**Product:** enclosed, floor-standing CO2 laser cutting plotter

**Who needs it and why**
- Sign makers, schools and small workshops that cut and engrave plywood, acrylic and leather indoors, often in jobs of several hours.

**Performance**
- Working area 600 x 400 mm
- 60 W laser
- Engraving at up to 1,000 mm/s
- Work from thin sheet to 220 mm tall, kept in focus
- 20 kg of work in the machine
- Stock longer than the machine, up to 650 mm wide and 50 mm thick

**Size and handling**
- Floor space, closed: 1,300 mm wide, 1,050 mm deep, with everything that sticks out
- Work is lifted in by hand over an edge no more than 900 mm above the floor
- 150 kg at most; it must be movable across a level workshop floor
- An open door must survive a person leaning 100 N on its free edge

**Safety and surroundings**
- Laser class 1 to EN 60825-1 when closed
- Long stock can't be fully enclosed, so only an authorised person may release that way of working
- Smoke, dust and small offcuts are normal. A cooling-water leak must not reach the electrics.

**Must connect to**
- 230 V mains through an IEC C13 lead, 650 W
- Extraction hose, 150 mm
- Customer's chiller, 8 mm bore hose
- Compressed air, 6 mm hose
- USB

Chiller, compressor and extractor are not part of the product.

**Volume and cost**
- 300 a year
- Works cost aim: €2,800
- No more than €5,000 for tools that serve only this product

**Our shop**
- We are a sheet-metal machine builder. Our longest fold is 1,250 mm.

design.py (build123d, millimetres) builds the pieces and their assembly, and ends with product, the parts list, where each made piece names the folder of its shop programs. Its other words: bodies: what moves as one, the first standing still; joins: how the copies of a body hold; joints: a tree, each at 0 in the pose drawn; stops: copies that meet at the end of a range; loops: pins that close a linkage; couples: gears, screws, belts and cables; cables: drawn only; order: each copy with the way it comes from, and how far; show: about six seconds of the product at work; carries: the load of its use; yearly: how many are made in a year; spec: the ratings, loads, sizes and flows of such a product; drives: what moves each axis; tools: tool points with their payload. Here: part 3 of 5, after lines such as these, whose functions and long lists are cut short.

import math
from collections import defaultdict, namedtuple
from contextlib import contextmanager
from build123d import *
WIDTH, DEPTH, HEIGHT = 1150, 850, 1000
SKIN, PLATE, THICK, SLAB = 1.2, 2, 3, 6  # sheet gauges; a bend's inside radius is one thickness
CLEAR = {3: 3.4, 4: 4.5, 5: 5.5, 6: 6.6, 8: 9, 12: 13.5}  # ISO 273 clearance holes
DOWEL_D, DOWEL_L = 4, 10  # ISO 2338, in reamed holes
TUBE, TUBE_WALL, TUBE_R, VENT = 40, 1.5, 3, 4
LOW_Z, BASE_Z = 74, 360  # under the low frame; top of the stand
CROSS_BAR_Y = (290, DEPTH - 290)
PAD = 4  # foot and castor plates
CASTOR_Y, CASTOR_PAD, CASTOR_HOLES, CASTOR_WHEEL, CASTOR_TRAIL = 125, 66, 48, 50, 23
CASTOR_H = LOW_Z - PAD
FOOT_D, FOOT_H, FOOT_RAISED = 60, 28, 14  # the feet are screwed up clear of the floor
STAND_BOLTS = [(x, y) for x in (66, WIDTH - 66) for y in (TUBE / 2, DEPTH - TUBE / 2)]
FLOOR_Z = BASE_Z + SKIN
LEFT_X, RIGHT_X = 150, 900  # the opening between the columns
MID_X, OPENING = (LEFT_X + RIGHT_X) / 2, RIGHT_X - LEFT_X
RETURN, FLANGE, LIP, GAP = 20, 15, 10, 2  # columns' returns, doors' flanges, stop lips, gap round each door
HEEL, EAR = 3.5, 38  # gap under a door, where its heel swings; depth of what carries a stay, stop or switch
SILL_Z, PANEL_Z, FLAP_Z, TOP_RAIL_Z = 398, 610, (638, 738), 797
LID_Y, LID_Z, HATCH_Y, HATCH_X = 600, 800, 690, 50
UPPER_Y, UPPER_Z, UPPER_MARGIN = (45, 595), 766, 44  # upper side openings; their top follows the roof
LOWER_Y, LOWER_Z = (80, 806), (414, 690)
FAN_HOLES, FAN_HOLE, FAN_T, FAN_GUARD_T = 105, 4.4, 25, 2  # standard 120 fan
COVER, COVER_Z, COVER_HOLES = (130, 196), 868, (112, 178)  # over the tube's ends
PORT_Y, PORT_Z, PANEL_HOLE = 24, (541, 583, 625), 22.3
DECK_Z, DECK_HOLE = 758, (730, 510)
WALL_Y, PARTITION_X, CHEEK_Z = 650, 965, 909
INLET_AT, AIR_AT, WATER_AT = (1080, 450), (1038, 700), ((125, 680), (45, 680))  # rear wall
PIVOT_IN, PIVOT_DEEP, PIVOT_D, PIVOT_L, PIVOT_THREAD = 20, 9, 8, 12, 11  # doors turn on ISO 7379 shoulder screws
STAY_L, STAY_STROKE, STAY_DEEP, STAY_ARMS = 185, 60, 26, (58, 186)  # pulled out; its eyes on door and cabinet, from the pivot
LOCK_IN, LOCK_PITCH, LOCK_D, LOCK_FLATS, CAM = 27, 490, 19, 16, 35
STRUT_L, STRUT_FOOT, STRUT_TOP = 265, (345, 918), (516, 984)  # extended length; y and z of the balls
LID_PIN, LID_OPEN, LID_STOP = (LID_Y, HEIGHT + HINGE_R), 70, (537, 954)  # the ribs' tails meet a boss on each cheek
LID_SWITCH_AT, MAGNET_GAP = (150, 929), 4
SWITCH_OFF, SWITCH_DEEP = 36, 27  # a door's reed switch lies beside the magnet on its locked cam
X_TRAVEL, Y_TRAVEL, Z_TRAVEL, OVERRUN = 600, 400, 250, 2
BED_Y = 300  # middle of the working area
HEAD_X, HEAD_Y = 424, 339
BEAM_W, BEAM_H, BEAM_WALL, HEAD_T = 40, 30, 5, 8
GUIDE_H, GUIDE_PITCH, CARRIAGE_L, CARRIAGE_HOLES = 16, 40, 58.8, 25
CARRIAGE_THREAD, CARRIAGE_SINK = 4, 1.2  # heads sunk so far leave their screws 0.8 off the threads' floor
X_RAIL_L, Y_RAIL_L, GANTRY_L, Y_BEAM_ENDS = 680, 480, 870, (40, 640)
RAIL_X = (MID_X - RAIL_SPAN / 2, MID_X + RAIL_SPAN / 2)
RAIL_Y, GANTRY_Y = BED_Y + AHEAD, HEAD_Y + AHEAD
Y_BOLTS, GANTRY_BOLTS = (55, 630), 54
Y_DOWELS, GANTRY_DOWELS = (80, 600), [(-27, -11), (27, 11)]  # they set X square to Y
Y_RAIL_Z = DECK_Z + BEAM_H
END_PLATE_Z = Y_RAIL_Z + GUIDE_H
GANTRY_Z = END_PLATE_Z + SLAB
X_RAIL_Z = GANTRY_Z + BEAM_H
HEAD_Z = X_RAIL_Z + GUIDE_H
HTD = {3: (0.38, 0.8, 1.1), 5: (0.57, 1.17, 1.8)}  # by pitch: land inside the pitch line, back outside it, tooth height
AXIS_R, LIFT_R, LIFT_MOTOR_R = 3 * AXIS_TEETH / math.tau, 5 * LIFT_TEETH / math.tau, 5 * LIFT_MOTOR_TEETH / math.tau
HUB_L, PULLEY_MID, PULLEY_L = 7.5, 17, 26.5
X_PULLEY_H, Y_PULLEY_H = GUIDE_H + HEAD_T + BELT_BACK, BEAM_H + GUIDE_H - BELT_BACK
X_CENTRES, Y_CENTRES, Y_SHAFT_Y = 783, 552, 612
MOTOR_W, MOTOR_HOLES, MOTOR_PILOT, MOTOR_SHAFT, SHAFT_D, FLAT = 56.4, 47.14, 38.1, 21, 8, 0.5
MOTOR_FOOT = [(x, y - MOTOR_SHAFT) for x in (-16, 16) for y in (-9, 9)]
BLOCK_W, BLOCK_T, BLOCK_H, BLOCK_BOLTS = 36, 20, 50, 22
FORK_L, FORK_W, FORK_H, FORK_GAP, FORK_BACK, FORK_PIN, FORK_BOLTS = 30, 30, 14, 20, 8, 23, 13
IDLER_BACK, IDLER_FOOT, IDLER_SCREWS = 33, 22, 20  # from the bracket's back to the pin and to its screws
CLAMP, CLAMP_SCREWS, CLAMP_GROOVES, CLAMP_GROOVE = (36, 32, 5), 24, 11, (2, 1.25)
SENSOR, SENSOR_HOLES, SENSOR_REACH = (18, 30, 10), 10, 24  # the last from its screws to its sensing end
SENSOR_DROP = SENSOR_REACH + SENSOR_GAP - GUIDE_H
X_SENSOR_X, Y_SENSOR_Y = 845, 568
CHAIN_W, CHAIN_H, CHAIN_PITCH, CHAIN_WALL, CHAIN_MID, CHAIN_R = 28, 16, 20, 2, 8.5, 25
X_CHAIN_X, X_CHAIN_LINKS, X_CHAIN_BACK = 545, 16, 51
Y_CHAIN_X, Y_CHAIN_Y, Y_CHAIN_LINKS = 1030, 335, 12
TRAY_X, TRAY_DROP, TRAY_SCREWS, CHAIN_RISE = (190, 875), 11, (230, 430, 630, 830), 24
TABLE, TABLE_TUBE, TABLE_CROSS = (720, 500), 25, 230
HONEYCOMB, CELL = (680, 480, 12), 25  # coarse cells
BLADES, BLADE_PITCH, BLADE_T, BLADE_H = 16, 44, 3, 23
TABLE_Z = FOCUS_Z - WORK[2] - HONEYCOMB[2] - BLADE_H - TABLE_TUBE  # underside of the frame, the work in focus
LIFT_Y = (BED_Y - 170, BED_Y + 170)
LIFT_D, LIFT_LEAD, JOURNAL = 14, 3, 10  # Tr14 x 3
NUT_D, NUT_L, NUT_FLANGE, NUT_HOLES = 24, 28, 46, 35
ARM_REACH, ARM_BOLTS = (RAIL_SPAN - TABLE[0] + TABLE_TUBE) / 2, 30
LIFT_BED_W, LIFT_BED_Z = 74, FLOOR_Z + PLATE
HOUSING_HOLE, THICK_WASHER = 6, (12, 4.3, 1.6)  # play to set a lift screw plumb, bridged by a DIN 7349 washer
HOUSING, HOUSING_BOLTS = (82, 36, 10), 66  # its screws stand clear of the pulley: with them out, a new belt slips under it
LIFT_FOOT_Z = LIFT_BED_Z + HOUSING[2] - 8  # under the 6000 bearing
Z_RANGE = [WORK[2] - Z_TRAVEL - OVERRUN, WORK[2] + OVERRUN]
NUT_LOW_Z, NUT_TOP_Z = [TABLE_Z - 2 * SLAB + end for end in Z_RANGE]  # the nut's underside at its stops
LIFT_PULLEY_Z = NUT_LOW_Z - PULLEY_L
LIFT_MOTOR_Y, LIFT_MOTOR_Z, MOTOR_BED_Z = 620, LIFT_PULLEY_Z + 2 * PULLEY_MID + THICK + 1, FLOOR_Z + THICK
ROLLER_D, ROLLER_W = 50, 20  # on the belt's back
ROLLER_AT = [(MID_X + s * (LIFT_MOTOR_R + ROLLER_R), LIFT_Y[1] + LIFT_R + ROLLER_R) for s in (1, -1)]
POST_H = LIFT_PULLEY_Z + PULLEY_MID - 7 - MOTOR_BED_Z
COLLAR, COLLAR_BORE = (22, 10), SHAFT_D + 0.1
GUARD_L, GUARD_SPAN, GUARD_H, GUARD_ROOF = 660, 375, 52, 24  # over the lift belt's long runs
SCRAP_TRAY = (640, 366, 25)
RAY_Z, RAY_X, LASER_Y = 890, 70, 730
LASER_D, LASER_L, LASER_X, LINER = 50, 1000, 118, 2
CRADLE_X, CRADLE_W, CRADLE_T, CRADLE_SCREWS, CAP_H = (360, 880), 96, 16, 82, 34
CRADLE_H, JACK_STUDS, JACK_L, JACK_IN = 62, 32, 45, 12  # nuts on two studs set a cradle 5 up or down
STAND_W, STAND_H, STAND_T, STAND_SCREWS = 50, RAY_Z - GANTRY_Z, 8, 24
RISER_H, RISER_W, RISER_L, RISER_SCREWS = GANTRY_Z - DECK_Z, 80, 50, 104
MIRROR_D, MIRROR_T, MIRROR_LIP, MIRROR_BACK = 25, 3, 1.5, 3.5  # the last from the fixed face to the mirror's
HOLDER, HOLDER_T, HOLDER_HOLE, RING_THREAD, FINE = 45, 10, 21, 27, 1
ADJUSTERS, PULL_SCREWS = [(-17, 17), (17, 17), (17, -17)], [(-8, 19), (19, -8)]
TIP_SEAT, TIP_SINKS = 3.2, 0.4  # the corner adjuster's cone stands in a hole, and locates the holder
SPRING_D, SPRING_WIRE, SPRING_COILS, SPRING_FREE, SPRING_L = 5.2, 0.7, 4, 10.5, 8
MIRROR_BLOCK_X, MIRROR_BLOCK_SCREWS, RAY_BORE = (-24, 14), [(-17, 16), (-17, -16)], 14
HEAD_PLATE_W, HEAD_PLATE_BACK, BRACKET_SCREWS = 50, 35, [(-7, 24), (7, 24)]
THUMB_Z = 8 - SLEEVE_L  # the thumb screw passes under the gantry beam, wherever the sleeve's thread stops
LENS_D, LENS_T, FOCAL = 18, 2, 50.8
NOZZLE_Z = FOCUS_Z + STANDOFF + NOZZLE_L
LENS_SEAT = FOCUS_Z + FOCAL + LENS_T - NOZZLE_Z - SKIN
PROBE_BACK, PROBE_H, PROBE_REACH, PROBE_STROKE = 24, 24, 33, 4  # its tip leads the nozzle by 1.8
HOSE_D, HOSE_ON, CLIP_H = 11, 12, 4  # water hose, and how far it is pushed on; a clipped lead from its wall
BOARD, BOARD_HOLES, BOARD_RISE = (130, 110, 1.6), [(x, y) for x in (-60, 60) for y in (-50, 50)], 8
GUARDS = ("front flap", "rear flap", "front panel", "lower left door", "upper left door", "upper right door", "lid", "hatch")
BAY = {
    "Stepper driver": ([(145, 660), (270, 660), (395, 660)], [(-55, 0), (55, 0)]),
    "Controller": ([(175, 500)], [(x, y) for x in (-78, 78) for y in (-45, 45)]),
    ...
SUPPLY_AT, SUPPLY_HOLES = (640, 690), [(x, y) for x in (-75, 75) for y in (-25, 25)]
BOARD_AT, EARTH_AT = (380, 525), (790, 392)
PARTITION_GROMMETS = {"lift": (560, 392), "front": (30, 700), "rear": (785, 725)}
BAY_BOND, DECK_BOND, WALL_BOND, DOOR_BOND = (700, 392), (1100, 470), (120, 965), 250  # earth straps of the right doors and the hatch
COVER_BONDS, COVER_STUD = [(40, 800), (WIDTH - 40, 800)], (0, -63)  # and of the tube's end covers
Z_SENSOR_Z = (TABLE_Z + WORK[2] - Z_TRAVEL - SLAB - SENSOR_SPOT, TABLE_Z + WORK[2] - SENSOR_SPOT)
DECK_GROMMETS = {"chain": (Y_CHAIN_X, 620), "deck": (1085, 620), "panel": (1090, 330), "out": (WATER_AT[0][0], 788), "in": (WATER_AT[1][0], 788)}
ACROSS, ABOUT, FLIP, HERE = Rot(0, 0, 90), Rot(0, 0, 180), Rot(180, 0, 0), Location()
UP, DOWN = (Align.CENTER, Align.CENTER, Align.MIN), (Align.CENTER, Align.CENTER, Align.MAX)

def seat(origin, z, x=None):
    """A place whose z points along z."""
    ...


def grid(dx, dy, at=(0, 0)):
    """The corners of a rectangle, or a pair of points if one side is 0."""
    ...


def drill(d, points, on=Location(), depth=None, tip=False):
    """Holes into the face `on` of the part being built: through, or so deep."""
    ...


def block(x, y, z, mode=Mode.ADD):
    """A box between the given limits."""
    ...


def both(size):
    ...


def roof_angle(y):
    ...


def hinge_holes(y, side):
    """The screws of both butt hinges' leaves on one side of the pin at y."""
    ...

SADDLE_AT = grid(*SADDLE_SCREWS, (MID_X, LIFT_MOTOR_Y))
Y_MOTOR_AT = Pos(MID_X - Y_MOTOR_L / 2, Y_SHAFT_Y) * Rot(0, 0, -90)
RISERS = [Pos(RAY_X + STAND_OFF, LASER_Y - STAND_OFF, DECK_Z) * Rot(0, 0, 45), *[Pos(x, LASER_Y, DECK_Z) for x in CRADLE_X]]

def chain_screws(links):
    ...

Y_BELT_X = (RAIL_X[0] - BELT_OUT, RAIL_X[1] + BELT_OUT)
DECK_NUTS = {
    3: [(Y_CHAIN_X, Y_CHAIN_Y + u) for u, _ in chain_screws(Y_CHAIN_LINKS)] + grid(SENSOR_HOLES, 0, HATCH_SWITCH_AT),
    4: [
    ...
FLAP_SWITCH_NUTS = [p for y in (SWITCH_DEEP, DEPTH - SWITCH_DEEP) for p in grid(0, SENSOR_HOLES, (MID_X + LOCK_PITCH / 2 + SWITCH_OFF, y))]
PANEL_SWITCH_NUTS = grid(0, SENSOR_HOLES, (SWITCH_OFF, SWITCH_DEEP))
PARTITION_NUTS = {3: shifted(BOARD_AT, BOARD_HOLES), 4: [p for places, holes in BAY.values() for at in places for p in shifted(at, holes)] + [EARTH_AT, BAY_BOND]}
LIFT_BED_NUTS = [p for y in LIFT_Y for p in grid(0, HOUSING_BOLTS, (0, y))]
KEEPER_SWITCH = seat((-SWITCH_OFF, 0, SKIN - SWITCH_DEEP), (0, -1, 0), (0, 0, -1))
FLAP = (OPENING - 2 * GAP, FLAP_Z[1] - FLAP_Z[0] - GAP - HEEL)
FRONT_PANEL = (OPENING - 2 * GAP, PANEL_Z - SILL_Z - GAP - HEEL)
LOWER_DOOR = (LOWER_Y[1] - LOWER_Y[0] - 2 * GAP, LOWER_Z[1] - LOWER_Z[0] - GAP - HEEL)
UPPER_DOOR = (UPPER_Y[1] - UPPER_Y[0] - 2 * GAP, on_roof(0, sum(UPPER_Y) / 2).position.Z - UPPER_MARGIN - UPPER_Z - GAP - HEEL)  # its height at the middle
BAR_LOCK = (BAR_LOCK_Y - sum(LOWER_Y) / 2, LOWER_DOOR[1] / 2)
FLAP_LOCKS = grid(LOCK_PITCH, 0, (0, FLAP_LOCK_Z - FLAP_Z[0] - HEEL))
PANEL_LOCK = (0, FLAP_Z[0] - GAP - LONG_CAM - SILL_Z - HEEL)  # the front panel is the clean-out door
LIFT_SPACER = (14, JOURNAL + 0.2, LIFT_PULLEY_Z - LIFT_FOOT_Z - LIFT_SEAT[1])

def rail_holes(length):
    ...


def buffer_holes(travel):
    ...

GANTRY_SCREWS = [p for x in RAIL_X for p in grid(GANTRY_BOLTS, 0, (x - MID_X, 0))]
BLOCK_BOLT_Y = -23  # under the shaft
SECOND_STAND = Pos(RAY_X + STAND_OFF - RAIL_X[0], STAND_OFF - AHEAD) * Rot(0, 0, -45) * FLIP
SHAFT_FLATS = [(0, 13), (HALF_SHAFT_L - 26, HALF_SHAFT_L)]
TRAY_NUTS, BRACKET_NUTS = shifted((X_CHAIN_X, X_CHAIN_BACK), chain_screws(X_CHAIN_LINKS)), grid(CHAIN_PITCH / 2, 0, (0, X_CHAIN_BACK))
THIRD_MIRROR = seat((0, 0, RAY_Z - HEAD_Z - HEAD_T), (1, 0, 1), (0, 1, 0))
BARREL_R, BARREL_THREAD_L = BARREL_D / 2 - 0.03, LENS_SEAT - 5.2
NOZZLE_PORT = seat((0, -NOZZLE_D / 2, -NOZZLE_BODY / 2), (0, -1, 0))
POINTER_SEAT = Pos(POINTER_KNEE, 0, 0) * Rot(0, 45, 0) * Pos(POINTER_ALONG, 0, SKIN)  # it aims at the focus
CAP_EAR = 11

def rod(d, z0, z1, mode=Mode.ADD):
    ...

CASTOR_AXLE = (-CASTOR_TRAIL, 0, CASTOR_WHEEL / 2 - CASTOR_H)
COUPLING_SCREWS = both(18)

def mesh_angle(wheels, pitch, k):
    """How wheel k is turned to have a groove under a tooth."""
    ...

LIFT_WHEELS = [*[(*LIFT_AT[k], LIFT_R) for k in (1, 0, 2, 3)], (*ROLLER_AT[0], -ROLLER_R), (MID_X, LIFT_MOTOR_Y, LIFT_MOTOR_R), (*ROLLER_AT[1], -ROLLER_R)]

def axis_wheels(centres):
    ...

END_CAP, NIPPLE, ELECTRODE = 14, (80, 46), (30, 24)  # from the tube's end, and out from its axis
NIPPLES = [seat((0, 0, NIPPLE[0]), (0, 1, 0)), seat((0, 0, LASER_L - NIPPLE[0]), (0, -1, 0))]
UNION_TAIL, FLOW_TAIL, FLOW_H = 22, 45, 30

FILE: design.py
def make_fan_guard():
    with BuildPart() as guard:
        with BuildSketch():
            for radius in range(58, 10, -8):
                Circle(radius)
                Circle(radius - 2, mode=Mode.SUBTRACT)
            with PolarLocations(0, 2, 45, 180):
                SlotCenterToCenter(FAN_HOLES * math.sqrt(2), 9)
        extrude(amount=FAN_GUARD_T)
        drill(CLEAR[4], grid(FAN_HOLES, FAN_HOLES))
    return guard.part


def cased(name, base, case, height):
    """A unit of the electrics bay: a case on a base with screw holes."""
    with BuildPart() as unit:
        Box(*base, THICK, align=UP)
        Box(*case, height, align=UP)
        drill(CLEAR[4], BAY[name][1])
    return unit.part


PLUGS = {  # the height of the case; x, y and poles of each plug
    "Stepper driver": (75, {"steps": (-32, 6, 6), "supply": (12, 6, 2), "motor": (34, 6, 4)}),
    "Controller": (30, {"X": (-55, 44, 4), "Y": (-28, 44, 4), "Z": (-1, 44, 4), "laser": (28, 44, 5), "supply": (56, 44, 3), "X home": (-45, -44, 4), "Y home": (-12, -44, 4), "guards": (13, -44, 3), "Z home": (42, -44, 6)}),
    "Laser supply": (90, {"mains": (-100, 50, 3), "control": (-65, 50, 6)}),
}


def plugs(name):
    """Keyed screw-terminal plugs on their board."""
    height, rows = PLUGS[name]
    xs, ys, _ = zip(*rows.values())
    with BuildPart() as part:
        for y in set(ys):
            block((min(xs), max(xs)), (y - 6, y + 6), (height, height + 1))
        block((min(xs) - 3, min(xs) + 3), (min(ys) - 6, max(ys) + 6), (height, height + 1))
        for x, y, poles in rows.values():
            with Locations((x, y, height)):
                Box(5 * poles + 1, 12, 10, align=UP)
            drill(3, [(x + 5 * (k - (poles - 1) / 2), y) for k in range(poles)], Pos(0, 0, height + 10), 4)
    return part.part


DRIVER_H, CONTROLLER_H, LASER_SUPPLY_H = [height for height, _ in PLUGS.values()]


def make_stepper_driver():
    with BuildPart() as driver:
        add(cased("Stepper driver", (120, 34), (100, 34), DRIVER_H))
        with GridLocations(9, 0, 10, 1):
            block(both(6), (-17, -8), (THICK, DRIVER_H), Mode.SUBTRACT)
    return driver.part


def make_controller():
    with BuildPart() as controller:
        add(cased("Controller", (168, 110), (144, 110), CONTROLLER_H))
        with GridLocations(30, 0, 3, 1):  # sockets for the two USB leads and the keypad
            block(both(14), both(9), (CONTROLLER_H - 6, CONTROLLER_H), Mode.SUBTRACT)
    return controller.part


def make_laser_supply():
    top = Pos(0, 0, LASER_SUPPLY_H)
    with BuildPart() as supply:
        add(cased("Laser supply", (230, 160), (230, 136), LASER_SUPPLY_H))
        with Locations(top * Pos(40, 0)), GridLocations(9, 50, 12, 2):
            Box(4, 42, 3, align=DOWN, mode=Mode.SUBTRACT)
    return supply.part


def make_control_supply():
    with BuildPart() as supply:
        Box(215, 115, 30, align=UP)
        block((-107.5, -90), both(112), (16, 30), Mode.SUBTRACT)
        with Locations((-99, 0, 16)), GridLocations(0, 9.5, 1, 9):
            rod(6, 0, 2)
        with Locations((8, 0, 30)), GridLocations(12, 50, 14, 2):
            Box(4, 40, 2, align=DOWN, mode=Mode.SUBTRACT)
        drill(4, SUPPLY_HOLES, Pos(0, 0, 5), 5)
    return supply.part


def make_contactor():
    with BuildPart() as contactor:
        add(cased("Contactor", (45, 84), (45, 60), 58))
        Box(45, 30, 78, align=UP)
        drill(6, [(x, y) for x in (-15, -5, 5, 15) for y in (-23, 23)], Pos(0, 0, 58), 3)
    return contactor.part


def make_safety_relay():
    with BuildPart() as relay:
        add(cased("Safety relay", (22.5, 118), (22.5, 99), 70))
        Box(22.5, 60, 110, align=UP)
        drill(6, grid(12, 80), Pos(0, 0, 70), 3)
    return relay.part


def make_mains_filter():
    return cased("Mains filter", (24, 58), (60, 38), 30)


def make_terminal_strip():
    with BuildPart() as strip:
        add(cased("Terminal strip", (104, 22), (84, 22), 16))
        with Locations((0, 0, 16)), GridLocations(10, 0, 8, 1):
            Box(8, 22, 6, align=DOWN, mode=Mode.SUBTRACT)
    return strip.part


def duct(name, length):
    with BuildPart() as part:
        Box(length, 34, 44, align=UP)
        block(both(length), both(31), (THICK, 44), Mode.SUBTRACT)
        with GridLocations(25, 0, length // 25, 1):
            block(both(8), both(34), (10, 44), Mode.SUBTRACT)
        drill(CLEAR[4], [(u + v, 0) for u, v in BAY[name][1]])
    return part.part


def make_earth_tag():
    with BuildPart() as tag:
        rod(9, 0, 1)
        block((0, 16), both(4), (0, 1))
        block((8, 16), both(5), (0, 5))
        Hole(2.15)
    return tag.part


# ---------------------------------------------------------------- Putting it together: each line places copies and is a step of the order

# Screws in tapped holes of the drives, gantry, head and pivots, and the thin nuts on the locks, take medium threadlocker, which is no join here
PLACES, BODIES = defaultdict(list), defaultdict(list)
ORDER, JOINS, JOINTS, STOPS, LOOPS, COUPLES, DRIVES, SCREWS = [], [], [], [], [], [], [], {}
NOW = {"body": "cabinet", "steps": ORDER, "way": []}
X, Y, Z = Vector(1, 0, 0), Vector(0, 1, 0), Vector(0, 0, 1)
FACING = -90

# Ways out of the cabinet: a piece is brought between these limits, one axis after the other
BY_LID = [(Z, 450, 900), (X, 300, 750), (Y, 150, 240), (Z, 1100, 1100)]
BY_HATCH = [(Z, 950, 970), (X, 150, 1000), (Y, 770, 780), (Z, 1100, 1100)]
BY_EXHAUST = [(Z, 465, 465), (X, MID_X, MID_X), (Y, 900, 900)]
BY_INLET = [(X, *[INLET_AT[0]] * 2), (Z, *[INLET_AT[1]] * 2), (Y, 900, 900)]
BY_UPPER_DOOR = [(Z, 850, 900), (Y, 230, 260)]
BY_LOWER_DOOR = [(Z, 500, 590), (Y, 220, 400)]
BY_GROMMET = [(X, *[DECK_GROMMETS["panel"][0]] * 2), (Y, *[DECK_GROMMETS["panel"][1]] * 2), (Z, 785, 785)]


def listed(vector):
    return [round(v, 4) + 0.0 for v in vector]


def xyz(vector):
    return listed(Vector(vector).rotate(Axis.Z, FACING))


def along(place):
    return place.z_axis.direction


def spots(place, points, z=0, turn=HERE):
    return [place * Pos(*p, z) * turn for p in points]


def put(copy, moves):
    """Without moves, a copy comes in with the one before it."""
    steps, path = NOW["steps"], [xyz(move) for move in moves if move.length > 0.01]
    if steps and (not path or steps[-1].get("path") == path and steps[-1]["put"][-1].split("-")[0] == copy.split("-")[0]):
        steps[-1]["put"].append(copy)
    else:
        steps.append({"put": [copy], "path": path} if path else {"put": [copy]})


def fit(name, at, *moves, body=None, **joins):
    """The moves lead from its place outward; a number is a move along its own z."""
    if isinstance(at, list):
        return [fit(name, place, *moves, body=body, **joins) for place in at]
    PLACES[name].append(at)
    copy = f"{name}-{len(PLACES[name])}"
    BODIES[body or NOW["body"]].append(copy)
    moves = [move if isinstance(move, Vector) else along(at) * move for move in moves]
    for axis, low, high in NOW["way"] if moves else []:
        reached = sum(moves, at.position).dot(axis)
        moves.append(axis * (min(max(reached, low), high) - reached))
    put(copy, moves)
    for kind, others in joins.items():
        JOINS.extend([copy, other, kind] for other in ([others] if isinstance(others, str) else others))
    return copy


def screws(d, length, at, *moves, head="Cap", **more):
    name = f"{head} screw M{d}x{length}"
    SCREWS[name] = {"bought": {"Cap": "ISO4762", "Button": "ISO7380", "Sunk": "ISO10642"}[head] + f" M{d}x{length}"}
    return fit(name, at, *(moves or [length + 10]), **more)


@contextmanager
def now(**state):
    before = dict(NOW)
    NOW.update(state)
    yield
    NOW.update(before)


@contextmanager
def aside(name, *moves, **state):
    """A group that is built on the bench and then put in whole."""
    steps = []
    with now(steps=steps, way=[], **state):
        yield
    NOW["steps"].append({"group": name, "steps": steps})
    put("@" + name, moves)


def clinch(sheet, face, nuts, move=10):
    """Self-clinching nuts, by size, pressed in from under the face."""
    for d, points in nuts.items():
        fit(f"Clinch nut M{d}", spots(face, points, 0, FLIP), move, press=sheet)


def joint(name, kind, at, axis=None, moves=None, on=None, **more):
    JOINTS.append({"name": name, "type": kind, "on": on or NOW["body"], "moves": moves or name, "at": xyz(at.position), "axis": xyz(axis or along(at)), **more})
    return moves or name


def stop(name, end, *between):
    STOPS.append({"joint": name, "at": next(j for j in JOINTS if j["name"] == name)["range"][end], "between": list(between)})


def bearing(size, at, move, inner=None, outer=None):
    return fit(f"Bearing {size} outer", at, move, body=outer), fit(f"Bearing {size} inner", at, body=inner)


def copies(name, piece):
    return [Rot(0, 0, FACING) * place * piece for place in PLACES[name]]


def on_side(side, y, z):
    return seat((WIDTH / 2 * (1 + side), y, z), (side, 0, 0), (0, side, 0))


def on_rear(x, z):
    return seat((x, DEPTH, z), (0, 1, 0), (-1, 0, 0))


SIDES, ENDS = {"left": -1, "right": 1}, (-1, 1)
WALL_EARTH, DECK_EARTH = seat((WALL_BOND[0], WALL_Y + SKIN, WALL_BOND[1]), (0, 1, 0)), Pos(*DECK_BOND, DECK_Z) * Rot(0, 0, -90)
COVER_EARTHS = [seat((x, WALL_Y + SKIN, z), (0, 1, 0), (0, 0, 1)) for x, z in COVER_BONDS]
COVER_STUDS = [on_side(side, LASER_Y, COVER_Z) * seat((*COVER_STUD, SKIN), (0, 0, -1), (0, 1, 0)) for side in ENDS]

# A door's place (face on z = 0, lower edge along x), size, the wall at its pivots, locks, cam, the turn that frees it, and the ends that have a stay
Door = namedtuple("Door", "at size wall locks cam turn stays")
DOORS = {
    "front panel": Door(seat((MID_X, 0, SILL_Z + HEEL), (0, -1, 0)), FRONT_PANEL, SKIN, [PANEL_LOCK], "Long cam", 90, ENDS),
    "front flap": Door(seat((MID_X, 0, FLAP_Z[0] + HEEL), (0, -1, 0)), FLAP, SKIN, FLAP_LOCKS[::-1], "Long cam", 90, ()),
    "rear flap": Door(on_rear(MID_X, FLAP_Z[0] + HEEL), FLAP, SKIN, FLAP_LOCKS, "Long cam", -90, ()),
    "lower left door": Door(on_side(-1, sum(LOWER_Y) / 2, LOWER_Z[0] + HEEL), LOWER_DOOR, THICK, [(0, LOWER_DOOR[1] - LOCK_IN)], "Lock cam", -90, ENDS),
    "lower right door": Door(on_side(1, sum(LOWER_Y) / 2, LOWER_Z[0] + HEEL), LOWER_DOOR, THICK, [BAR_LOCK], "Latch bar", -90, ENDS),
    **{f"upper {word} door": Door(on_side(side, sum(UPPER_Y) / 2, UPPER_Z + HEEL), UPPER_DOOR, THICK, [(0, UPPER_DOOR[1] - LOCK_IN)], "Lock cam", -90, (side,)) for word, side in SIDES.items()},
}
PIVOT, DOOR_EYE, POST_EYE = (PIVOT_IN, -PIVOT_DEEP), *[(PIVOT_IN + arm, -STAY_DEEP) for arm in STAY_ARMS]


def jamb(door, end, point, inward=0):
    """A place on one side of a door's opening, its z pointing across the opening and its x up."""
    return door.at * seat((end * (door.size[0] / 2 + GAP - inward), *point), (-end, 0, 0))


def weld_bosses(door, end, wall):
    fit("Pivot boss", jamb(door, end, PIVOT, -door.wall) * FLIP, 20, weld=wall)
    if end in door.stays:
        fit("Strut boss", jamb(door, end, POST_EYE), 20, weld=wall)


def weld_shell(word, side):
    with aside(f"{word} shell", Z * 700):
        shell = fit(f"{word.title()} shell", HERE)
        fit("Stay plate", Pos(MID_X + side * (OPENING / 2 + SKIN + THICK / 2) - THICK / 2, 0), X * 20 * side, weld=shell)
        for name, end in ("front panel", side), ("front flap", side), ("rear flap", -side):
            weld_bosses(DOORS[name], end, shell)
        x = MID_X + side * (OPENING - SLAB) / 2
        fit("Flap stop", [Pos(x, 0), Pos(x, DEPTH) * ABOUT], X * -20 * side, weld=shell)
    return shell


def keeper_place(kind, word):
    """Over the door's lock, along the opening's upper edge."""
    door = DOORS[f"{kind} {word} door"]
    return door.at * Pos(door.locks[0][0], door.size[1] + GAP, -SKIN) * Rot(0, 0, SIDES[word] * roof_angle(sum(UPPER_Y) / 2) * (kind == "upper"))


def weld_door_fittings(kind, shells):
    for shell, (word, side) in zip(shells, SIDES.items()):
        name = f"{kind} {word} door"
        door, keeper = DOORS[name], keeper_place(kind, word)
        inside, half = door.at * Pos(0, 0, -SKIN), door.size[0] / 2 + GAP
        for hand, end in SIDES.items():
            post = "Upper stay post" if kind == "upper" and end in door.stays else f"{kind.title()} door post"
            with aside(f"{hand} post of the {name}", along(door.at) * -30):
                weld_bosses(door, end, fit(post, inside * Pos(end * (half + THICK / 2), 0), weld=shell))
        if name in GUARDS:
            with aside(f"keeper of the {name}", along(door.at) * -30):
                clinch(fit("Switch keeper", keeper, weld=shell), keeper * KEEPER_SWITCH * Pos(0, 0, -SKIN), {3: grid(SENSOR_HOLES, 0)})
        else:
            fit("Keeper", keeper, -30, weld=shell)
        if kind == "upper":
            fit("Keeper", inside * Pos(-side * half, 104) * Rot(0, 0, 90 * side), -30, weld=shell)


def weld_cabinet():
    """TIG stitch seams, in a jig; those round the tube's bay and the electrics bay are sealed against water before coating."""
    floor = fit("Floor", Pos(0, 0, BASE_Z))
    for word, x in zip(SIDES, RAIL_X):
        with aside(f"{word} lift bed", Z * 40):
            clinch(fit("Lift bed", Pos(x, 0, FLOOR_Z), weld=floor), Pos(x, 0, FLOOR_Z), {4: LIFT_BED_NUTS})
    with aside("motor bed", Z * 40):
        clinch(fit("Motor bed", Pos(0, 0, FLOOR_Z), weld=floor), Pos(0, 0, FLOOR_Z), {5: SADDLE_AT})
    fit("Belt guard", [Pos(MID_X, BED_Y, FLOOR_Z) * turn * Pos(0, -GUARD_SPAN / 2) for turn in (HERE, ABOUT)], 60, weld=floor)
    shells = [weld_shell(*side) for side in SIDES.items()]
    JOINS.extend([shell, floor, "weld"] for shell in shells)
    with aside("partition", Z * 700):
        face = Plane.YZ.offset(PARTITION_X).location
        partition = fit("Partition", face, weld=[floor, shells[1]])
        clinch(partition, face, PARTITION_NUTS)
    weld_door_fittings("lower", shells)
    with aside("deck", Z * 300):
        deck = fit("Deck", Pos(0, 0, DECK_Z), weld=[*shells, partition])
        clinch(deck, Pos(0, 0, DECK_Z - PLATE), DECK_NUTS)
        fit("Clinch nut M3", spots(HERE, FLAP_SWITCH_NUTS, DECK_Z), 10, press=deck)
    for name, z in ("Sill", FLOOR_Z), ("Top rail", FLAP_Z[1]):
        fit(name, Pos(MID_X, 0, z), Y * -40, weld=shells)
    with aside("panel rail", Y * -60):
        rail = fit("Panel rail", Pos(MID_X, 0, PANEL_Z), weld=shells)
        fit("Clinch nut M3", spots(Pos(MID_X, 0), PANEL_SWITCH_NUTS, FLAP_Z[0]), 10, press=rail)
    for name, z in ("Rear wall", FLOOR_Z), ("Lipped rail", FLAP_Z[1]):
        fit(name, Pos(MID_X, DEPTH, z) * ABOUT, Y * 40, weld=shells)
    weld_door_fittings("upper", shells)
    with aside("tube wall", Z * 300):
        wall = fit("Tube wall", HERE, weld=[deck, *shells])
        fit("Clinch nut M4", [at * Pos(0, 0, -SKIN) * FLIP for at in (WALL_EARTH, *COVER_EARTHS)], 10, press=wall)
    cheeks = [fit("Cheek", Pos(x, 0), 120, weld=wall) for x in (LEFT_X - THICK, RIGHT_X)]
    for (word, side), shell, cheek in zip(SIDES.items(), shells, cheeks):
        for name, at in ("Strut boss", STRUT_FOOT), ("Stop boss", LID_STOP):
            fit(name, seat((MID_X + side * OPENING / 2, *at), (-side, 0, 0)), 20, weld=cheek)
        fit(f"{word.title()} roof", HERE, 80, weld=[shell, cheek, wall])
    with aside("bridge", Z * 40):
        bridge = fit("Roof bridge", HERE, weld=["Left roof-1", "Right roof-1", wall])
        clinch(bridge, Pos(0, 0, HEIGHT - SKIN), {4: hinge_holes(LID_Y, 1) + hinge_holes(HATCH_Y, -1)}, 20)

def build_stand():
    """MIG fillets; the feet's nuts are projection welded."""
    middle, levels = (WIDTH / 2, DEPTH / 2), (LOW_Z + TUBE / 2, BASE_Z - TUBE / 2)
    corners, castors = grid(WIDTH - TUBE, DEPTH - TUBE, middle), grid(WIDTH - CASTOR_PAD, DEPTH - 2 * CASTOR_Y, middle)
    with aside("stand", Z * -40):
        low_sides = []
        for x, side, legs in (TUBE / 2, -1, ["Leg-1", "Leg-2"]), (WIDTH - TUBE / 2, 1, ["Leg-3", "Leg-4"]):
            low_sides.append(fit("Low tube", Pos(x, middle[1], levels[0]) * Rot(0, 0, 90 * side), X * 60 * side, weld=legs))
            fit("Leg", [Pos(x, y, (LOW_Z + PAD + BASE_Z) / 2) * Rot(0, 90 * side, 0) for _, y in corners[:2]], X * 60 * side)
            fit("Side tube", Pos(x, middle[1], levels[1]) * ACROSS, 60, weld=legs)
            if side < 0:
                fit("Long tube", [Pos(middle[0], y, levels[0]) for y in CROSS_BAR_Y], -60, weld=["Low tube-1", "Low tube-2"])
        for k, (_, y) in enumerate(corners[:2], 1):
            fit("Long tube", Pos(middle[0], y, levels[0]), -60, weld=[f"Leg-{k}", f"Leg-{k + 2}"])
            fit("Top tube", Pos(middle[0], y, levels[1]), 60, weld=[f"Leg-{k}", f"Leg-{k + 2}"])
        for k, (corner, castor) in enumerate(zip(corners, castors)):
            with aside(f"foot plate {k + 1}", Z * -30):
                plate = fit("Foot plate", Pos(*corner, LOW_Z), weld=f"Leg-{k + 1}")
                fit("Weld nut", Pos(*corner, LOW_Z + PAD), 20, weld=plate)
            with aside(f"castor pad {k + 1}", Z * -30):
                clinch(fit("Castor pad", Pos(*castor, CASTOR_H), weld=low_sides[k // 2]), Pos(*castor, LOW_Z) * FLIP, {6: grid(CASTOR_HOLES, CASTOR_HOLES)})
        for k, (corner, castor) in enumerate(zip(corners, castors), 1):
            fit("Thin nut M12", Pos(*corner, LOW_Z) * FLIP, 80)
            fit("Foot stud", Pos(*corner, FOOT_RAISED), -130)
            fit("Foot base", Pos(*corner, FOOT_RAISED))
            top = Pos(*castor, CASTOR_H) * Rot(0, 0, -90)
            fit("Castor plate", top, -80)
            fit("Castor fork", top, body=joint(f"castor {k}", "hinge", top))
            fit("Castor wheel", top * Pos(CASTOR_AXLE), body=joint(f"wheel {k}", "hinge", top * Pos(CASTOR_AXLE), X, on=f"castor {k}"))
            screws(6, 10, spots(top, grid(CASTOR_HOLES, CASTOR_HOLES), -2, FLIP), 80, head="Button")
    screws(8, 16, spots(HERE, STAND_BOLTS, BASE_Z - TUBE_WALL, FLIP), 70)
    with now(way=BY_LOWER_DOOR):
        fit("Nylon nut M8", spots(HERE, STAND_BOLTS, FLOOR_Z), 20)


def fit_pulley(name, at, bore, move, **more):
    """Its set screw bears on the shaft's flat."""
    wheel = fit(name, at, move, **more)
    fit("Set screw", at * seat((bore / 2 - FLAT + 5, 0, HUB_L / 2), (1, 0, 0)), 8, **more)
    return wheel


def fit_motor(axis, at, shaft_at, rated, peak, speed):
    rotor = joint(f"{axis} motor", "hinge", at)
    parts = [fit(f"{axis} motor", at, -40), fit(f"{axis} motor shaft", shaft_at, body=rotor)]
    screws(5, 16, spots(at, grid(MOTOR_HOLES, MOTOR_HOLES), -5, FLIP), 90)
    fit("Nylon nut M5", spots(at, grid(MOTOR_HOLES, MOTOR_HOLES), THICK), 60)
    DRIVES.append({"joint": axis, "by": parts, "rated": rated, "peak": peak, "speed": speed})
    return rotor


def belt_couple(follows, drive, wheels, belt_copy, **more):
    COUPLES.append({"follows": follows, "drive": drive, "between": wheels, "belt": belt_copy, **more})


BEHIND_PULLEY = Pos(0, 0, PULLEY_MID - MOTOR_SHAFT)


def build_lift():
    table = joint("Z", "slide", Pos(MID_X, BED_Y, TABLE_Z), moves="table", range=Z_RANGE)
    nut_z, arms = TABLE_Z - 2 * SLAB, []
    for k, (x, y, _) in enumerate(LIFT_WHEELS[:4], 1):
        inward, foot = math.copysign(1, MID_X - x), Pos(x, y, LIFT_BED_Z) * ACROSS
        shaft, arm = Pos(x, y) * Rot(0, 0, mesh_angle(LIFT_WHEELS, 5, k - 1)), Pos(x, y, nut_z + SLAB) * Rot(0, 0, 90 - 90 * inward)
        turning = joint(f"lift screw {k}", "hinge", foot)
        housing = fit("Lift housing", foot, 40)
        fit("Thick washer", spots(foot, grid(HOUSING_BOLTS, 0), HOUSING[2]), 26)
        screws(4, 16, spots(foot, grid(HOUSING_BOLTS, 0), HOUSING[2] + THICK_WASHER[2]))
        outer, inner = bearing(6000, Pos(x, y, LIFT_FOOT_Z), 20, inner=turning)
        with aside(turning, Z * 36, X * 120 * inward, Z * 640):
            screw = fit("Lift screw", shaft * Pos(0, 0, LIFT_FOOT_Z), body=turning, glue=inner)
            lift_nut = fit("Lift nut", Pos(x, y, nut_z), body=table)
            wheel = fit_pulley("Lift pulley", shaft * Pos(0, 0, LIFT_PULLEY_Z), JOURNAL, -50, body=turning)
            fit("Lift spacer", Pos(x, y, LIFT_PULLEY_Z - LIFT_SPACER[2]), -20, body=turning)
            fit("Table arm", arm, 120, body=table)
            screws(4, 12, spots(arm, grid(0, NUT_HOLES), SLAB), 120, body=table)
            collar = fit("Stop collar", shaft * Pos(0, 0, NUT_TOP_Z + NUT_L), 90, body=turning)
            fit("Set screw", shaft * seat((SHAFT_D / 2 + 5, 0, NUT_TOP_Z + NUT_L + COLLAR[1] / 2), (1, 0, 0)), 70, body=turning)
        JOINS.append([outer, housing, "press"])
        COUPLES.append({"follows": turning, "drive": "Z", "ratio": -360 / LIFT_LEAD, "between": [screw, lift_nut], "unit": True})
        arms.append(arm)
    stop("Z", 0, lift_nut, wheel)
    stop("Z", 1, lift_nut, collar)
    for k, at in enumerate(ROLLER_AT, 1):
        post = Pos(*at, MOTOR_BED_Z)
        turning = joint(f"roller {k}", "hinge", post)
        with aside(f"{turning} on its post", Y * 20, Z * 60, Y * -300, Z * 600):
            roller = fit("Belt roller", Pos(*at, LIFT_PULLEY_Z + PULLEY_MID + ROLLER_W / 2) * FLIP, body=turning)
            JOINS.extend([bearing(608, post * Pos(0, 0, POST_H + up), -30, outer=turning)[0], roller, "press"] for up in (7, 0))
            fit("Roller post", post, -30)
        for n in (3, 4) if at[0] > MID_X else (1, 2):
            belt_couple(turning, f"lift screw {n}", [roller, f"Lift pulley-{n}"], "Lift belt-1", crossed=True)
        fit("Washer M5", post * Pos(0, 0, POST_H + 14), 20)
        screws(5, 55, post * Pos(0, 0, POST_H + 15))
        with now(way=[]):
            fit("Nylon nut M5", Pos(*at, BASE_Z) * FLIP, 20)
    face = Pos(MID_X, LIFT_MOTOR_Y, LIFT_MOTOR_Z)
    shaft = face * Rot(0, 0, mesh_angle(LIFT_WHEELS, 5, 5)) * FLIP
    with aside("lift drive", Z * 60, Y * -300, Z * 600):
        fit("Motor saddle", Pos(MID_X, LIFT_MOTOR_Y, MOTOR_BED_Z))
        rotor = fit_motor("Z", face * ACROSS * FLIP, shaft, 1100, 2200, 8)
        wheel = fit_pulley("Lift motor pulley", shaft * BEHIND_PULLEY.inverse(), SHAFT_D, 60, body=rotor)
    screws(5, 8, spots(HERE, SADDLE_AT, MOTOR_BED_Z + THICK))
    belt_couple(rotor, "lift screw 1", [wheel, "Lift pulley-1"], wind("Lift belt", Pos(0, 0, LIFT_PULLEY_Z + PULLEY_MID)))
    fit("Scrap tray", Pos(MID_X, BED_Y + SCRAP_TRAY[1] / 2, FLOOR_Z) * FLIP, Z * 740, rests="Floor-1")
    frame = Pos(MID_X, BED_Y, TABLE_Z + TABLE_TUBE / 2)
    with now(body=table):
        with aside("table frame", Z * 200, Y * -30, Z * 160):
            side = fit("Table side", frame * Pos((TABLE_TUBE - TABLE[0]) / 2, 0) * ACROSS)
            rails = fit("Table rail", spots(frame, grid(0, TABLE[1] - TABLE_TUBE)), 40, weld=side)
            fit("Table side", frame * Pos((TABLE[0] - TABLE_TUBE) / 2, 0) * ACROSS, 40, weld=rails)
            fit("Table bar", spots(frame, grid(TABLE_CROSS, 0), 0, ACROSS), 40, weld=rails)
            for s, rail in zip((-1, 1), rails):
                fit("Blade comb", frame * seat((0, s * (TABLE[1] + PLATE) / 2, TABLE_TUBE / 2), (0, s, 0), (-s, 0, 0)), 40, weld=rail)
        bolts = [at for arm in arms for at in spots(arm, grid(0, ARM_BOLTS, (ARM_REACH, 0)), SLAB + TUBE_WALL)]
        fit("Washer M5", bolts, 40)
        screws(5, 10, [at * Pos(0, 0, 1) for at in bolts], 40)


def lay_table():
    """Through the rear flap's opening."""
    top = Pos(MID_X, BED_Y, TABLE_Z + TABLE_TUBE)
    blades = fit("Blade", spots(top, [((k - (BLADES - 1) / 2) * BLADE_PITCH, 0) for k in range(BLADES)], 0, ACROSS), Z * 6, Y * 820, rests=["Table rail-1", "Table rail-2"])
    honeycomb = fit("Honeycomb", top * Pos(0, 0, BLADE_H), Y * 820, rests=[blades[0], blades[-1]])
    fit("Workpiece", top * Pos(0, 0, BLADE_H + HONEYCOMB[2]), Y * 820, rests=honeycomb)


def wind(name, at, **more):
    copy = fit(name, at, 1, **more)
    NOW["steps"][-1] = {"put": [copy], "in_place": "wound"}
    return copy


def fit_guide(axis, top, length, travel, carriage_at, body):
    """Rail, carriage and buffers on the top of a beam."""
    fit(f"{axis} rail", top, 30)
    screws(3, 10, spots(top, rail_holes(length), 5.5))
    carriage = fit(f"{axis} carriage", carriage_at, top.x_axis.direction * length, body=body)
    for end, buffer in enumerate(fit("Buffer", spots(top, buffer_holes(travel)), 30)):
        stop(axis, end, carriage, buffer)


def on_belt(belt_at, centres, k, way=1):
    """Where wheel k of an axis belt stands, turned into mesh."""
    return belt_at * Pos(k * centres, 0) * Rot(0, 0, mesh_angle(axis_wheels(centres), 3, k)) * Rot(90 - 90 * way, 0, 0) * Pos(0, 0, -PULLEY_MID)


def fit_idler(name, foot, height, wheel_at, *way):
    bolts = [foot * seat((0, y, height), (-1, 0, 0)) for y in both(FORK_BOLTS)]
    with aside(name + " bracket", *way):
        fit("Idler bracket", foot)
        fit("Tension bolt", bolts, 20)
        fit("Nut M4", [at * Pos(0, 0, -THICK) * FLIP for at in bolts], 20)
    screws(4, 8, spots(foot, grid(0, IDLER_SCREWS, (IDLER_FOOT, 0)), THICK))
    fork = foot * Pos(IDLER_BACK - FORK_PIN, 0, height)
    with aside(name, foot.x_axis.direction * 20, *way):
        fit("Idler fork", fork)
        wheel = fit("Idler wheel", wheel_at, Z * 30, body=joint(name, "hinge", wheel_at))
        fit("Idler sleeve", fork * seat((FORK_PIN, -FORK_GAP / 2, 0), (0, 1, 0)))
        screws(5, 30, fork * seat((FORK_PIN, -FORK_W / 2, 0), (0, -1, 0)))
    return wheel


def travel(length, middle, drawn):
    return [middle - drawn + s * (length / 2 + OVERRUN) for s in (-1, 1)]


Y_BELTS = [seat((x, Y_SHAFT_Y, DECK_Z + Y_PULLEY_H), (-1, 0, 0), (0, -1, 0)) for x in Y_BELT_X]
X_BELT = seat((RAIL_X[1], GANTRY_Y, X_RAIL_Z + X_PULLEY_H), (0, 1, 0), (-1, 0, 0))
BELT_WEB = sum(HTD[3][:2])


def fit_sensor(name, at, length=10):
    fit(name, at, 20)
    screws(3, length, spots(at, grid(SENSOR_HOLES, 0), SENSOR[2] - 4))


def build_y_axis():
    gantry = joint("Y", "slide", Pos(MID_X, GANTRY_Y, END_PLATE_Z), Y, "gantry", range=travel(Y_TRAVEL, BED_Y, HEAD_Y))
    foot = Y_MOTOR_AT * Pos(0, 0, DECK_Z)
    face, rotor, couplings = foot * seat((0, 0, Y_PULLEY_H), (0, -1, 0), (0, 0, -1)), "Y motor", {}
    for (word, side), x, belt_at in zip(SIDES.items(), RAIL_X, Y_BELTS):
        wheel_at = on_belt(belt_at, Y_CENTRES, 0, -side)
        with aside(f"{word} Y beam", Z * 70, X * -140 * side, Y * -700):
            beam = fit("Y beam", Pos(x, RAIL_Y, DECK_Z) * ACROSS)
            fit("Lift bush", [Pos(x, y, DECK_Z) for y in LIFT_Y], -20, press=beam)
            fit("Dowel", [Pos(x, y, DECK_Z - DOWEL_L / 2) for y in Y_DOWELS], -20, press=beam)
            fit_guide("Y", Pos(x, RAIL_Y, Y_RAIL_Z) * ACROSS, Y_RAIL_L, Y_TRAVEL, Pos(x, GANTRY_Y, Y_RAIL_Z) * ACROSS, gantry)
            at = seat((x + side * BEAM_W / 2, Y_SHAFT_Y, face.position.Z), (side, 0, 0), (0, side, 0))
            housing = fit("Bearing block", at, 20)
            screws(4, 25, spots(at, grid(BLOCK_BOLTS, 0, (0, BLOCK_BOLT_Y)), BLOCK_T))
            rings = [bearing(608, at * Pos(0, 0, BLOCK_T - deep), 30, inner=rotor) for deep in (14, 7)]
            JOINS.extend([outer, housing, "press"] for outer, _ in rings)
            if side > 0:
                fit_sensor("Home sensor", seat((x - BEAM_W / 2, Y_SENSOR_Y, Y_RAIL_Z - SENSOR_DROP), (-1, 0, 0), (0, -1, 0)))
            with now(body=rotor):
                inner_end = wheel_at * Pos(0, 0, -SHAFT_FLATS[1][0])
                fit("Half shaft", inner_end, -80, glue=[inner for _, inner in rings])
                wheel = fit_pulley("Axis pulley", wheel_at, SHAFT_D, 30)
                couplings[fit("Coupling", inner_end * Pos(0, 0, -0.5), -30)] = xyz(X * 14 * side)
        screws(6, 12, [Pos(x, y, DECK_Z + BEAM_WALL) for y in Y_BOLTS], 50)
        idler_foot = Pos(belt_at.position.X, Y_SHAFT_Y - Y_CENTRES - IDLER_BACK, DECK_Z) * ACROSS
        idler = fit_idler(f"{word} idler", idler_foot, Y_PULLEY_H, on_belt(belt_at, Y_CENTRES, 1), Z * 30, Y * 150, X * 220 * side)
        belt_couple(f"{word} idler", rotor, [idler, wheel], wind("Y belt", belt_at))
    with aside("Y drive", Y * -200, Z * 260):
        fit("Y motor bracket", foot)
        fit_motor("Y", face, face * ABOUT, 60, 125, 500)
    ORDER[-1]["aside"] = couplings
    screws(4, 8, spots(foot, MOTOR_FOOT, THICK))
    fit("Set screw", [at * seat((SHAFT_D / 2 - FLAT + 5, 0, z), (1, 0, 0)) for at in PLACES["Coupling"] for z in COUPLING_SCREWS], 10, body=rotor)


FIRST_MIRROR, SECOND_MIRROR = seat((RAY_X, LASER_Y, RAY_Z), (-1, 1, 0), (-1, -1, 0)), seat((RAY_X, HEAD_Y, RAY_Z), (-1, -1, 0), (1, -1, 0))
LENS_AT = Pos(HEAD_X, HEAD_Y)
PROBE_AT = LENS_AT * Pos(0, PROBE_BACK, NOZZLE_Z + SKIN)


def fit_mirror(at):
    """Two springs pull the holder against its three adjusters."""
    fit("Mirror holder", at * Pos(0, 0, -MIRROR_LIP), 30)
    fit("Mirror", at, 30)
    fit("Mirror ring", at * Pos(0, 0, MIRROR_T), 30)
    back = HOLDER_T - MIRROR_LIP
    fit("Lock ring", spots(at, ADJUSTERS, back), 30)
    fit("Adjuster", [at * Pos(*p, -MIRROR_BACK - TIP_SINKS * (p == ADJUSTERS[1])) for p in ADJUSTERS], 40)
    fit("Mirror spring", spots(at, PULL_SCREWS, back), 30)
    screws(3, 25, spots(at, PULL_SCREWS, back + SPRING_L))


def fit_chain(name, at, links):
    with now(way=[]):
        fit(name, at, 20)
        screws(3, 6, spots(at, chain_screws(links), CHAIN_WALL), 24)


def fit_clamp(axis, at, *moves):
    with now(way=[]):
        clamp = fit(f"{axis} belt clamp", at, *moves)
        face = at * (Pos(0, 0, -CLAMP[2]) * FLIP if axis == "X" else Pos(0, 0, BELT_WEB + SLAB))
        fit("Washer M3", spots(face, grid(0, CLAMP_SCREWS)), 28)
        screws(3, 12, spots(face, grid(0, CLAMP_SCREWS), 0.5), 28)
    return clamp


def build_head():
    plate, nozzle = Pos(HEAD_X, GANTRY_Y, HEAD_Z), LENS_AT * Pos(0, 0, NOZZLE_Z)
    with aside("head", Z * 5, Y * -10, Z * 140):
        fit("Head plate", plate)
        fit("Mirror block", LENS_AT * Pos(0, 0, HEAD_Z + HEAD_T), 20)
        screws(4, 16, spots(LENS_AT, MIRROR_BLOCK_SCREWS, HEAD_Z, FLIP))
        fit("Barrel sleeve", LENS_AT * Pos(0, 0, HEAD_Z), -20)
        fit_mirror(LENS_AT * Pos(0, 0, HEAD_Z + HEAD_T) * THIRD_MIRROR)
        with aside("lens barrel", Z * -60):
            lens = nozzle * Pos(0, 0, SKIN + LENS_SEAT - LENS_T)
            fit("Lens barrel", nozzle * Pos(0, 0, SKIN))
            fit("Lens", lens, -30)
            fit("Lens washer", lens * Pos(0, 0, -1), -30)
            fit("Lens ring", lens * Pos(0, 0, -0.8) * FLIP, 30)  # squeezes the washer by a fifth
            fit("Pointer bracket", nozzle, -20)
            fit("Pointer", nozzle * POINTER_SEAT, 30)
            fit("Pointer nut", nozzle * POINTER_SEAT * Pos(0, 0, -SKIN) * FLIP, 20)
            parts = [fit("Probe body", PROBE_AT, 90), fit("Probe plunger", PROBE_AT, body="probe")]
            stop(joint("probe", "slide", PROBE_AT, range=[0, PROBE_STROKE], holds_by=parts), 1, *parts)
            fit("Thin nut M8", PROBE_AT * Pos(0, 0, -SKIN) * FLIP, 40)
            fit("Nozzle", nozzle, -30)
            fit("Air elbow", nozzle * NOZZLE_PORT, 20)
        fit("Adjuster", LENS_AT * seat((-BARREL_R, 0, HEAD_Z + THUMB_Z), (-1, 0, 0)), 30)
    top = plate * Pos(0, 0, HEAD_T)
    screws(3, 10, spots(top, grid(CARRIAGE_HOLES, CARRIAGE_HOLES), -CARRIAGE_SINK), head="Sunk")
    with aside("chain bracket", Z * 60):
        clinch(fit("Chain bracket", top), top * Pos(0, 0, CHAIN_RISE - PLATE), {3: BRACKET_NUTS}, 30)
    screws(3, 8, spots(top, BRACKET_SCREWS, PLATE))
    fit_chain("Chain end", top * Pos(-CHAIN_PITCH / 2, X_CHAIN_BACK, CHAIN_RISE), 1)


def build_gantry():
    def pinned(name, at):
        fit("Dowel", spots(at, GANTRY_DOWELS, SLAB - DOWEL_L / 2), 20, press=fit(name, at))

    left, right = [Pos(x, GANTRY_Y, END_PLATE_Z) for x in RAIL_X]
    with aside("second mirror", Z * 5, X * -200):
        pinned("Left end plate", left)
        fit("Mirror stand", SECOND_MIRROR * Pos(0, 0, -MIRROR_BACK), Z * 20)
        screws(4, 16, spots(left * SECOND_STAND, grid(STAND_SCREWS, 0)), head="Sunk")
        fit_mirror(SECOND_MIRROR)
    with aside("right end plate", Z * 50, X * 280):
        pinned("Right end plate", right)
    for word, plate in zip(SIDES, (left, right)):
        screws(3, 8, spots(plate, grid(CARRIAGE_HOLES, CARRIAGE_HOLES), SLAB - CARRIAGE_SINK), head="Sunk")
    head = joint("X", "slide", Pos(HEAD_X, GANTRY_Y, HEAD_Z), X, "head", range=travel(X_TRAVEL, MID_X, HEAD_X))
    top = Pos(0, GANTRY_Y, X_RAIL_Z)
    with aside("gantry beam", Z * 10, X * 1100):
        fit("Gantry beam", Pos(MID_X, GANTRY_Y, GANTRY_Z))
        fit_guide("X", top * Pos(MID_X, 0), X_RAIL_L, X_TRAVEL, top * Pos(HEAD_X, 0), head)
        fit_sensor("Home sensor", top * seat((X_SENSOR_X, -BEAM_W / 2, -SENSOR_DROP), (0, -1, 0)))
        with aside("chain tray", Y * 30):
            clinch(fit("Chain tray", top), top * Pos(0, 0, -TRAY_DROP - PLATE), {3: TRAY_NUTS}, 30)
        screws(4, 8, [top * seat((x, BEAM_W / 2 + PLATE, -2 * TRAY_DROP), (0, 1, 0)) for x in TRAY_SCREWS], 60)
        fit_chain("X chain", top * Pos(X_CHAIN_X, X_CHAIN_BACK, -TRAY_DROP), X_CHAIN_LINKS)
    bolts = spots(top * Pos(MID_X, 0), GANTRY_SCREWS, BEAM_WALL - BEAM_H)
    fit("Washer M5", bolts, 60, X * 60)
    screws(5, 12, [at * Pos(0, 0, 1) for at in bolts], 60, X * 60)
    wheel_at, foot = on_belt(X_BELT, X_CENTRES, 0, -1), top * Pos(RAIL_X[1], MOTOR_SHAFT)
    with aside("X drive", Z * 2, X * 280):
        fit("X motor bracket", foot)
        rotor = fit_motor("X", foot * seat((0, 0, X_PULLEY_H), (0, -1, 0), (0, 0, -1)), wheel_at * BEHIND_PULLEY, 31, 94, 1000)
        wheel = fit_pulley("Axis pulley", wheel_at, SHAFT_D, 50, body=rotor)
    screws(4, 8, spots(foot, MOTOR_FOOT, THICK))
    idler = fit_idler("X idler", top * Pos(RAIL_X[1] - X_CENTRES - IDLER_BACK, 0), X_PULLEY_H, on_belt(X_BELT, X_CENTRES, 1, -1), Z * 10, Y * 100, X * -220)
    with now(body=head, way=[]):
        build_head()
    belt_couple("X idler", rotor, [idler, wheel], wind("X belt", X_BELT))
    with now(body=head, way=[]):
        clamp = fit_clamp("X", Pos(HEAD_X, GANTRY_Y, HEAD_Z + HEAD_T + BELT_WEB) * FLIP, Z * 3, X * 70, Y * -40, Z * 140)
    belt_couple(rotor, "X", [wheel, clamp], "X belt-1", ratio=math.degrees(1 / AXIS_R))
    clamps = [fit_clamp("Y", Pos(x, GANTRY_Y, END_PLATE_Z - BELT_WEB) * ACROSS, -3, X * 200 * side) for x, side in zip(Y_BELT_X, SIDES.values())]
    for k, clamp in enumerate(clamps, 1):
        belt_couple("Y motor", "Y", [f"Axis pulley-{k}", clamp], f"Y belt-{k}", ratio=math.degrees(1 / AXIS_R))
    with now(body="cabinet"):
        fit_chain("Y chain", Pos(Y_CHAIN_X, Y_CHAIN_Y, DECK_Z) * ACROSS, Y_CHAIN_LINKS)
    fit_chain("Chain end", Pos(Y_CHAIN_X, GANTRY_Y - CHAIN_PITCH / 2, GANTRY_Z) * ACROSS, 1)


LASER = seat((LASER_X, LASER_Y, RAY_Z), (1, 0, 0))


def clip_hoses(tails, length):
    fit("Hose clip", [at * Pos(0, 0, length - HOSE_ON / 2) for at in tails], 20)


def build_laser():
    with aside("first mirror", Z * 60, X * 100, Y * 50, Z * 200):
        fit("Riser", RISERS[0])
        fit("Mirror stand", FIRST_MIRROR * Pos(0, 0, -MIRROR_BACK), Z * 20)
        screws(4, 12, spots(RISERS[0], grid(STAND_SCREWS, 0), RISER_H - PLATE, FLIP), 70)
        fit_mirror(FIRST_MIRROR)
    mounts, foot = [LASER * Pos(0, 0, x - LASER_X) for x in CRADLE_X], RAY_Z - CRADLE_H - DECK_Z
    for k, (riser, at) in enumerate(zip(RISERS[1:], mounts), 1):
        studs = grid(0, JACK_STUDS)
        with aside(f"tube mount {k}", Y * 30, Z * 260):
            fit("Tube cradle", at)
            fit("Jack stud", spots(riser, studs, foot + JACK_IN), -30)
            fit("Nut M6", spots(riser, studs, foot, FLIP), 50)
            fit("Nut M6", spots(riser, studs, RISER_H), -40)
            fit("Riser", riser, -40)
            fit("Nut M6", spots(riser, studs, RISER_H - PLATE, FLIP), 70)
    screws(4, 8, [at for riser in RISERS for at in spots(riser, grid(RISER_SCREWS, 0), PLATE)])
    with aside("laser tube", Z * 50, X * -30, Z * 120):
        tube = fit("Laser tube", LASER)
        fit("Tube end", [LASER, LASER * Pos(0, 0, LASER_L) * FLIP], glue=tube)
        fit("Anode boot", LASER * seat((0, 0, LASER_L - ELECTRODE[0]), (1, 0, 0)), 40, glue=tube)
        fit("Anode cap", LASER * Pos(0, 0, LASER_L) * FLIP, -40, glue="Tube end-2")
        clip_hoses([LASER * at for at in NIPPLES], NIPPLE[1])
        liners = [wind("Tube liner", at * Pos(0, 0, -CRADLE_T / 2), glue=tube) for at in mounts]
    for at, liner in zip(mounts, liners):
        fit("Tube cap", at, Z * 40, clamp=liner)
    screws(4, 20, [at * seat((x, CAP_EAR, 0), (0, 1, 0)) for at in mounts for x in both(CRADLE_SCREWS)])


BACKPLATE = Plane.YZ.offset(PARTITION_X + PLATE).location


def nut_behind(name, at, move=30):
    fit(name, at * Pos(0, 0, -SKIN) * FLIP, move)


def fit_key(name, at, on):
    key = fit("Key", at, 30, body=name)
    joint(name, "slide", at, on=on, range=[0, 20], comes_out=True, holds_by=[key, BODIES[on][0]])
    stop(name, 0, key, BODIES[on][0])
    return key


def earth_tag(at):
    """On a spot that is masked from the coat."""
    fit("Earth tag", at, 20)
    fit("Toothed washer", at * Pos(0, 0, 1), 20)
    return at * Pos(0, 0, 1.5)


def earth_screw(at):
    screws(4, 8, earth_tag(at))


def earth_stud(at, sheet):
    fit("Earth stud", at, -20, press=sheet)
    fit("Nut M4", earth_tag(at * Pos(0, 0, SKIN)), 20)


def build_bay():
    supply, board = spots(BACKPLATE, [SUPPLY_AT, BOARD_AT])
    fit("Grommet", spots(BACKPLATE, PARTITION_GROMMETS.values()), 10)
    fit("Control supply", supply, 20)
    screws(4, 6, spots(supply, SUPPLY_HOLES, -PLATE, FLIP))
    for z in Z_SENSOR_Z:
        fit_sensor("Limit sensor", seat((PARTITION_X, LIFT_Y[1], z), (-1, 0, 0), (0, -1, 0)), 12)
        fit("Nut M3", spots(BACKPLATE, grid(SENSOR_HOLES, 0, (LIFT_Y[1], z))), 20)
    for at in spots(BACKPLATE, [EARTH_AT, BAY_BOND]):
        earth_screw(at)
    for name, at in ("Water union", WATER_AT[0]), ("Water union", WATER_AT[1]), ("Air union", AIR_AT):
        with now(way=[]):
            fit(name, on_rear(*at), 40)
        with now(way=[(X, 70, WIDTH), *BY_LOWER_DOOR]):
            nut_behind("Thin nut M12", on_rear(*at))
            if at in WATER_AT:
                clip_hoses([on_rear(*at) * FLIP], UNION_TAIL)
    for name, z in zip(("USB B socket", "USB A socket", "Lamp switch"), PORT_Z):
        with now(way=[]):
            fit(name, on_side(1, PORT_Y, z), 40)
        nut_behind("Panel nut", on_side(1, PORT_Y, z), 45)
    fit("Standoff", spots(board, BOARD_HOLES), 20)
    fit("Interlock board", board * Pos(0, 0, BOARD_RISE), 60)
    screws(3, 6, spots(board, BOARD_HOLES, BOARD_RISE + BOARD[2]), 40)
    for name, (places, holes) in BAY.items():
        for at in spots(BACKPLATE, places):
            with now(way=BY_LOWER_DOOR[:1]):
                fit(name, at * (ACROSS if name == "Short duct" else HERE), 90 if name in PLUGS else 102)
            if name in PLUGS:
                fit(name + " plugs", at)
            screws(4, 8, spots(at, holes, THICK), 120)


CATHODE_LEAD_Z, FLOW_LEAD_Z, LIFT_LEAD_Y = 830, DECK_Z + 10, PARTITION_GROMMETS["lift"][0] + 6
UPPER_LEAD_Z, LOWER_LEAD_Y, PANEL_LEAD_Z = (975, 845), 755, PANEL_Z + 9  # from the left doors' and the front panel's switches
CLIPS = [  # what they stick to, their way in, and their places
    ("Cheek-2", BY_LID, [seat((RIGHT_X, y, LID_SWITCH_AT[1]), (-1, 0, 0), (0, -1, 0)) for y in (250, 420, 590)]),
    ("Deck-1", BY_LID, [Pos(x, WALL_Y - CLIP_H, DECK_Z) * ABOUT for x in (680, 820)]),
    ("Deck-1", BY_LID, [Pos(x, LOWER_LEAD_Y, DECK_Z - PLATE) * FLIP for x in (70, 340, 610, 880)]),
    ("Tube wall-1", BY_HATCH, [seat((x, WALL_Y + SKIN, z), (0, 1, 0), (-1, 0, 0)) for x in (300, 600, 920) for z in (CATHODE_LEAD_Z, FLOW_LEAD_Z)]),
    ("Tube wall-1", BY_LID, [seat((x, WALL_Y, UPPER_LEAD_Z[1]), (0, -1, 0)) for x in (100, 440, 780)]),
    ("Left shell-1", BY_UPPER_DOOR, [seat((SKIN, 470, UPPER_LEAD_Z[0]), (1, 0, 0))]),
    ("Panel rail-1", BY_LID, [seat((x, SKIN, PANEL_LEAD_Z), (0, 1, 0), (-1, 0, 0)) for x in (640, 820)]),
    ("Floor-1", BY_LID, [Pos(x, LIFT_LEAD_Y, FLOOR_Z) for x in (710, 790)]),
]
DOOR_SWITCHES = {
    "front panel": seat((MID_X + SWITCH_OFF, SWITCH_DEEP, FLAP_Z[0] - SKIN), (0, 0, -1), (0, -1, 0)),
    **{f"{word} flap": seat((MID_X + LOCK_PITCH / 2 + SWITCH_OFF, y, DECK_Z - PLATE), (0, 0, -1), (0, -1, 0)) for word, y in (("front", SWITCH_DEEP), ("rear", DEPTH - SWITCH_DEEP))},
    **{f"{kind} {word} door": keeper_place(kind, word) * KEEPER_SWITCH for kind, word in (("lower", "left"), ("upper", "left"), ("upper", "right"))},
}
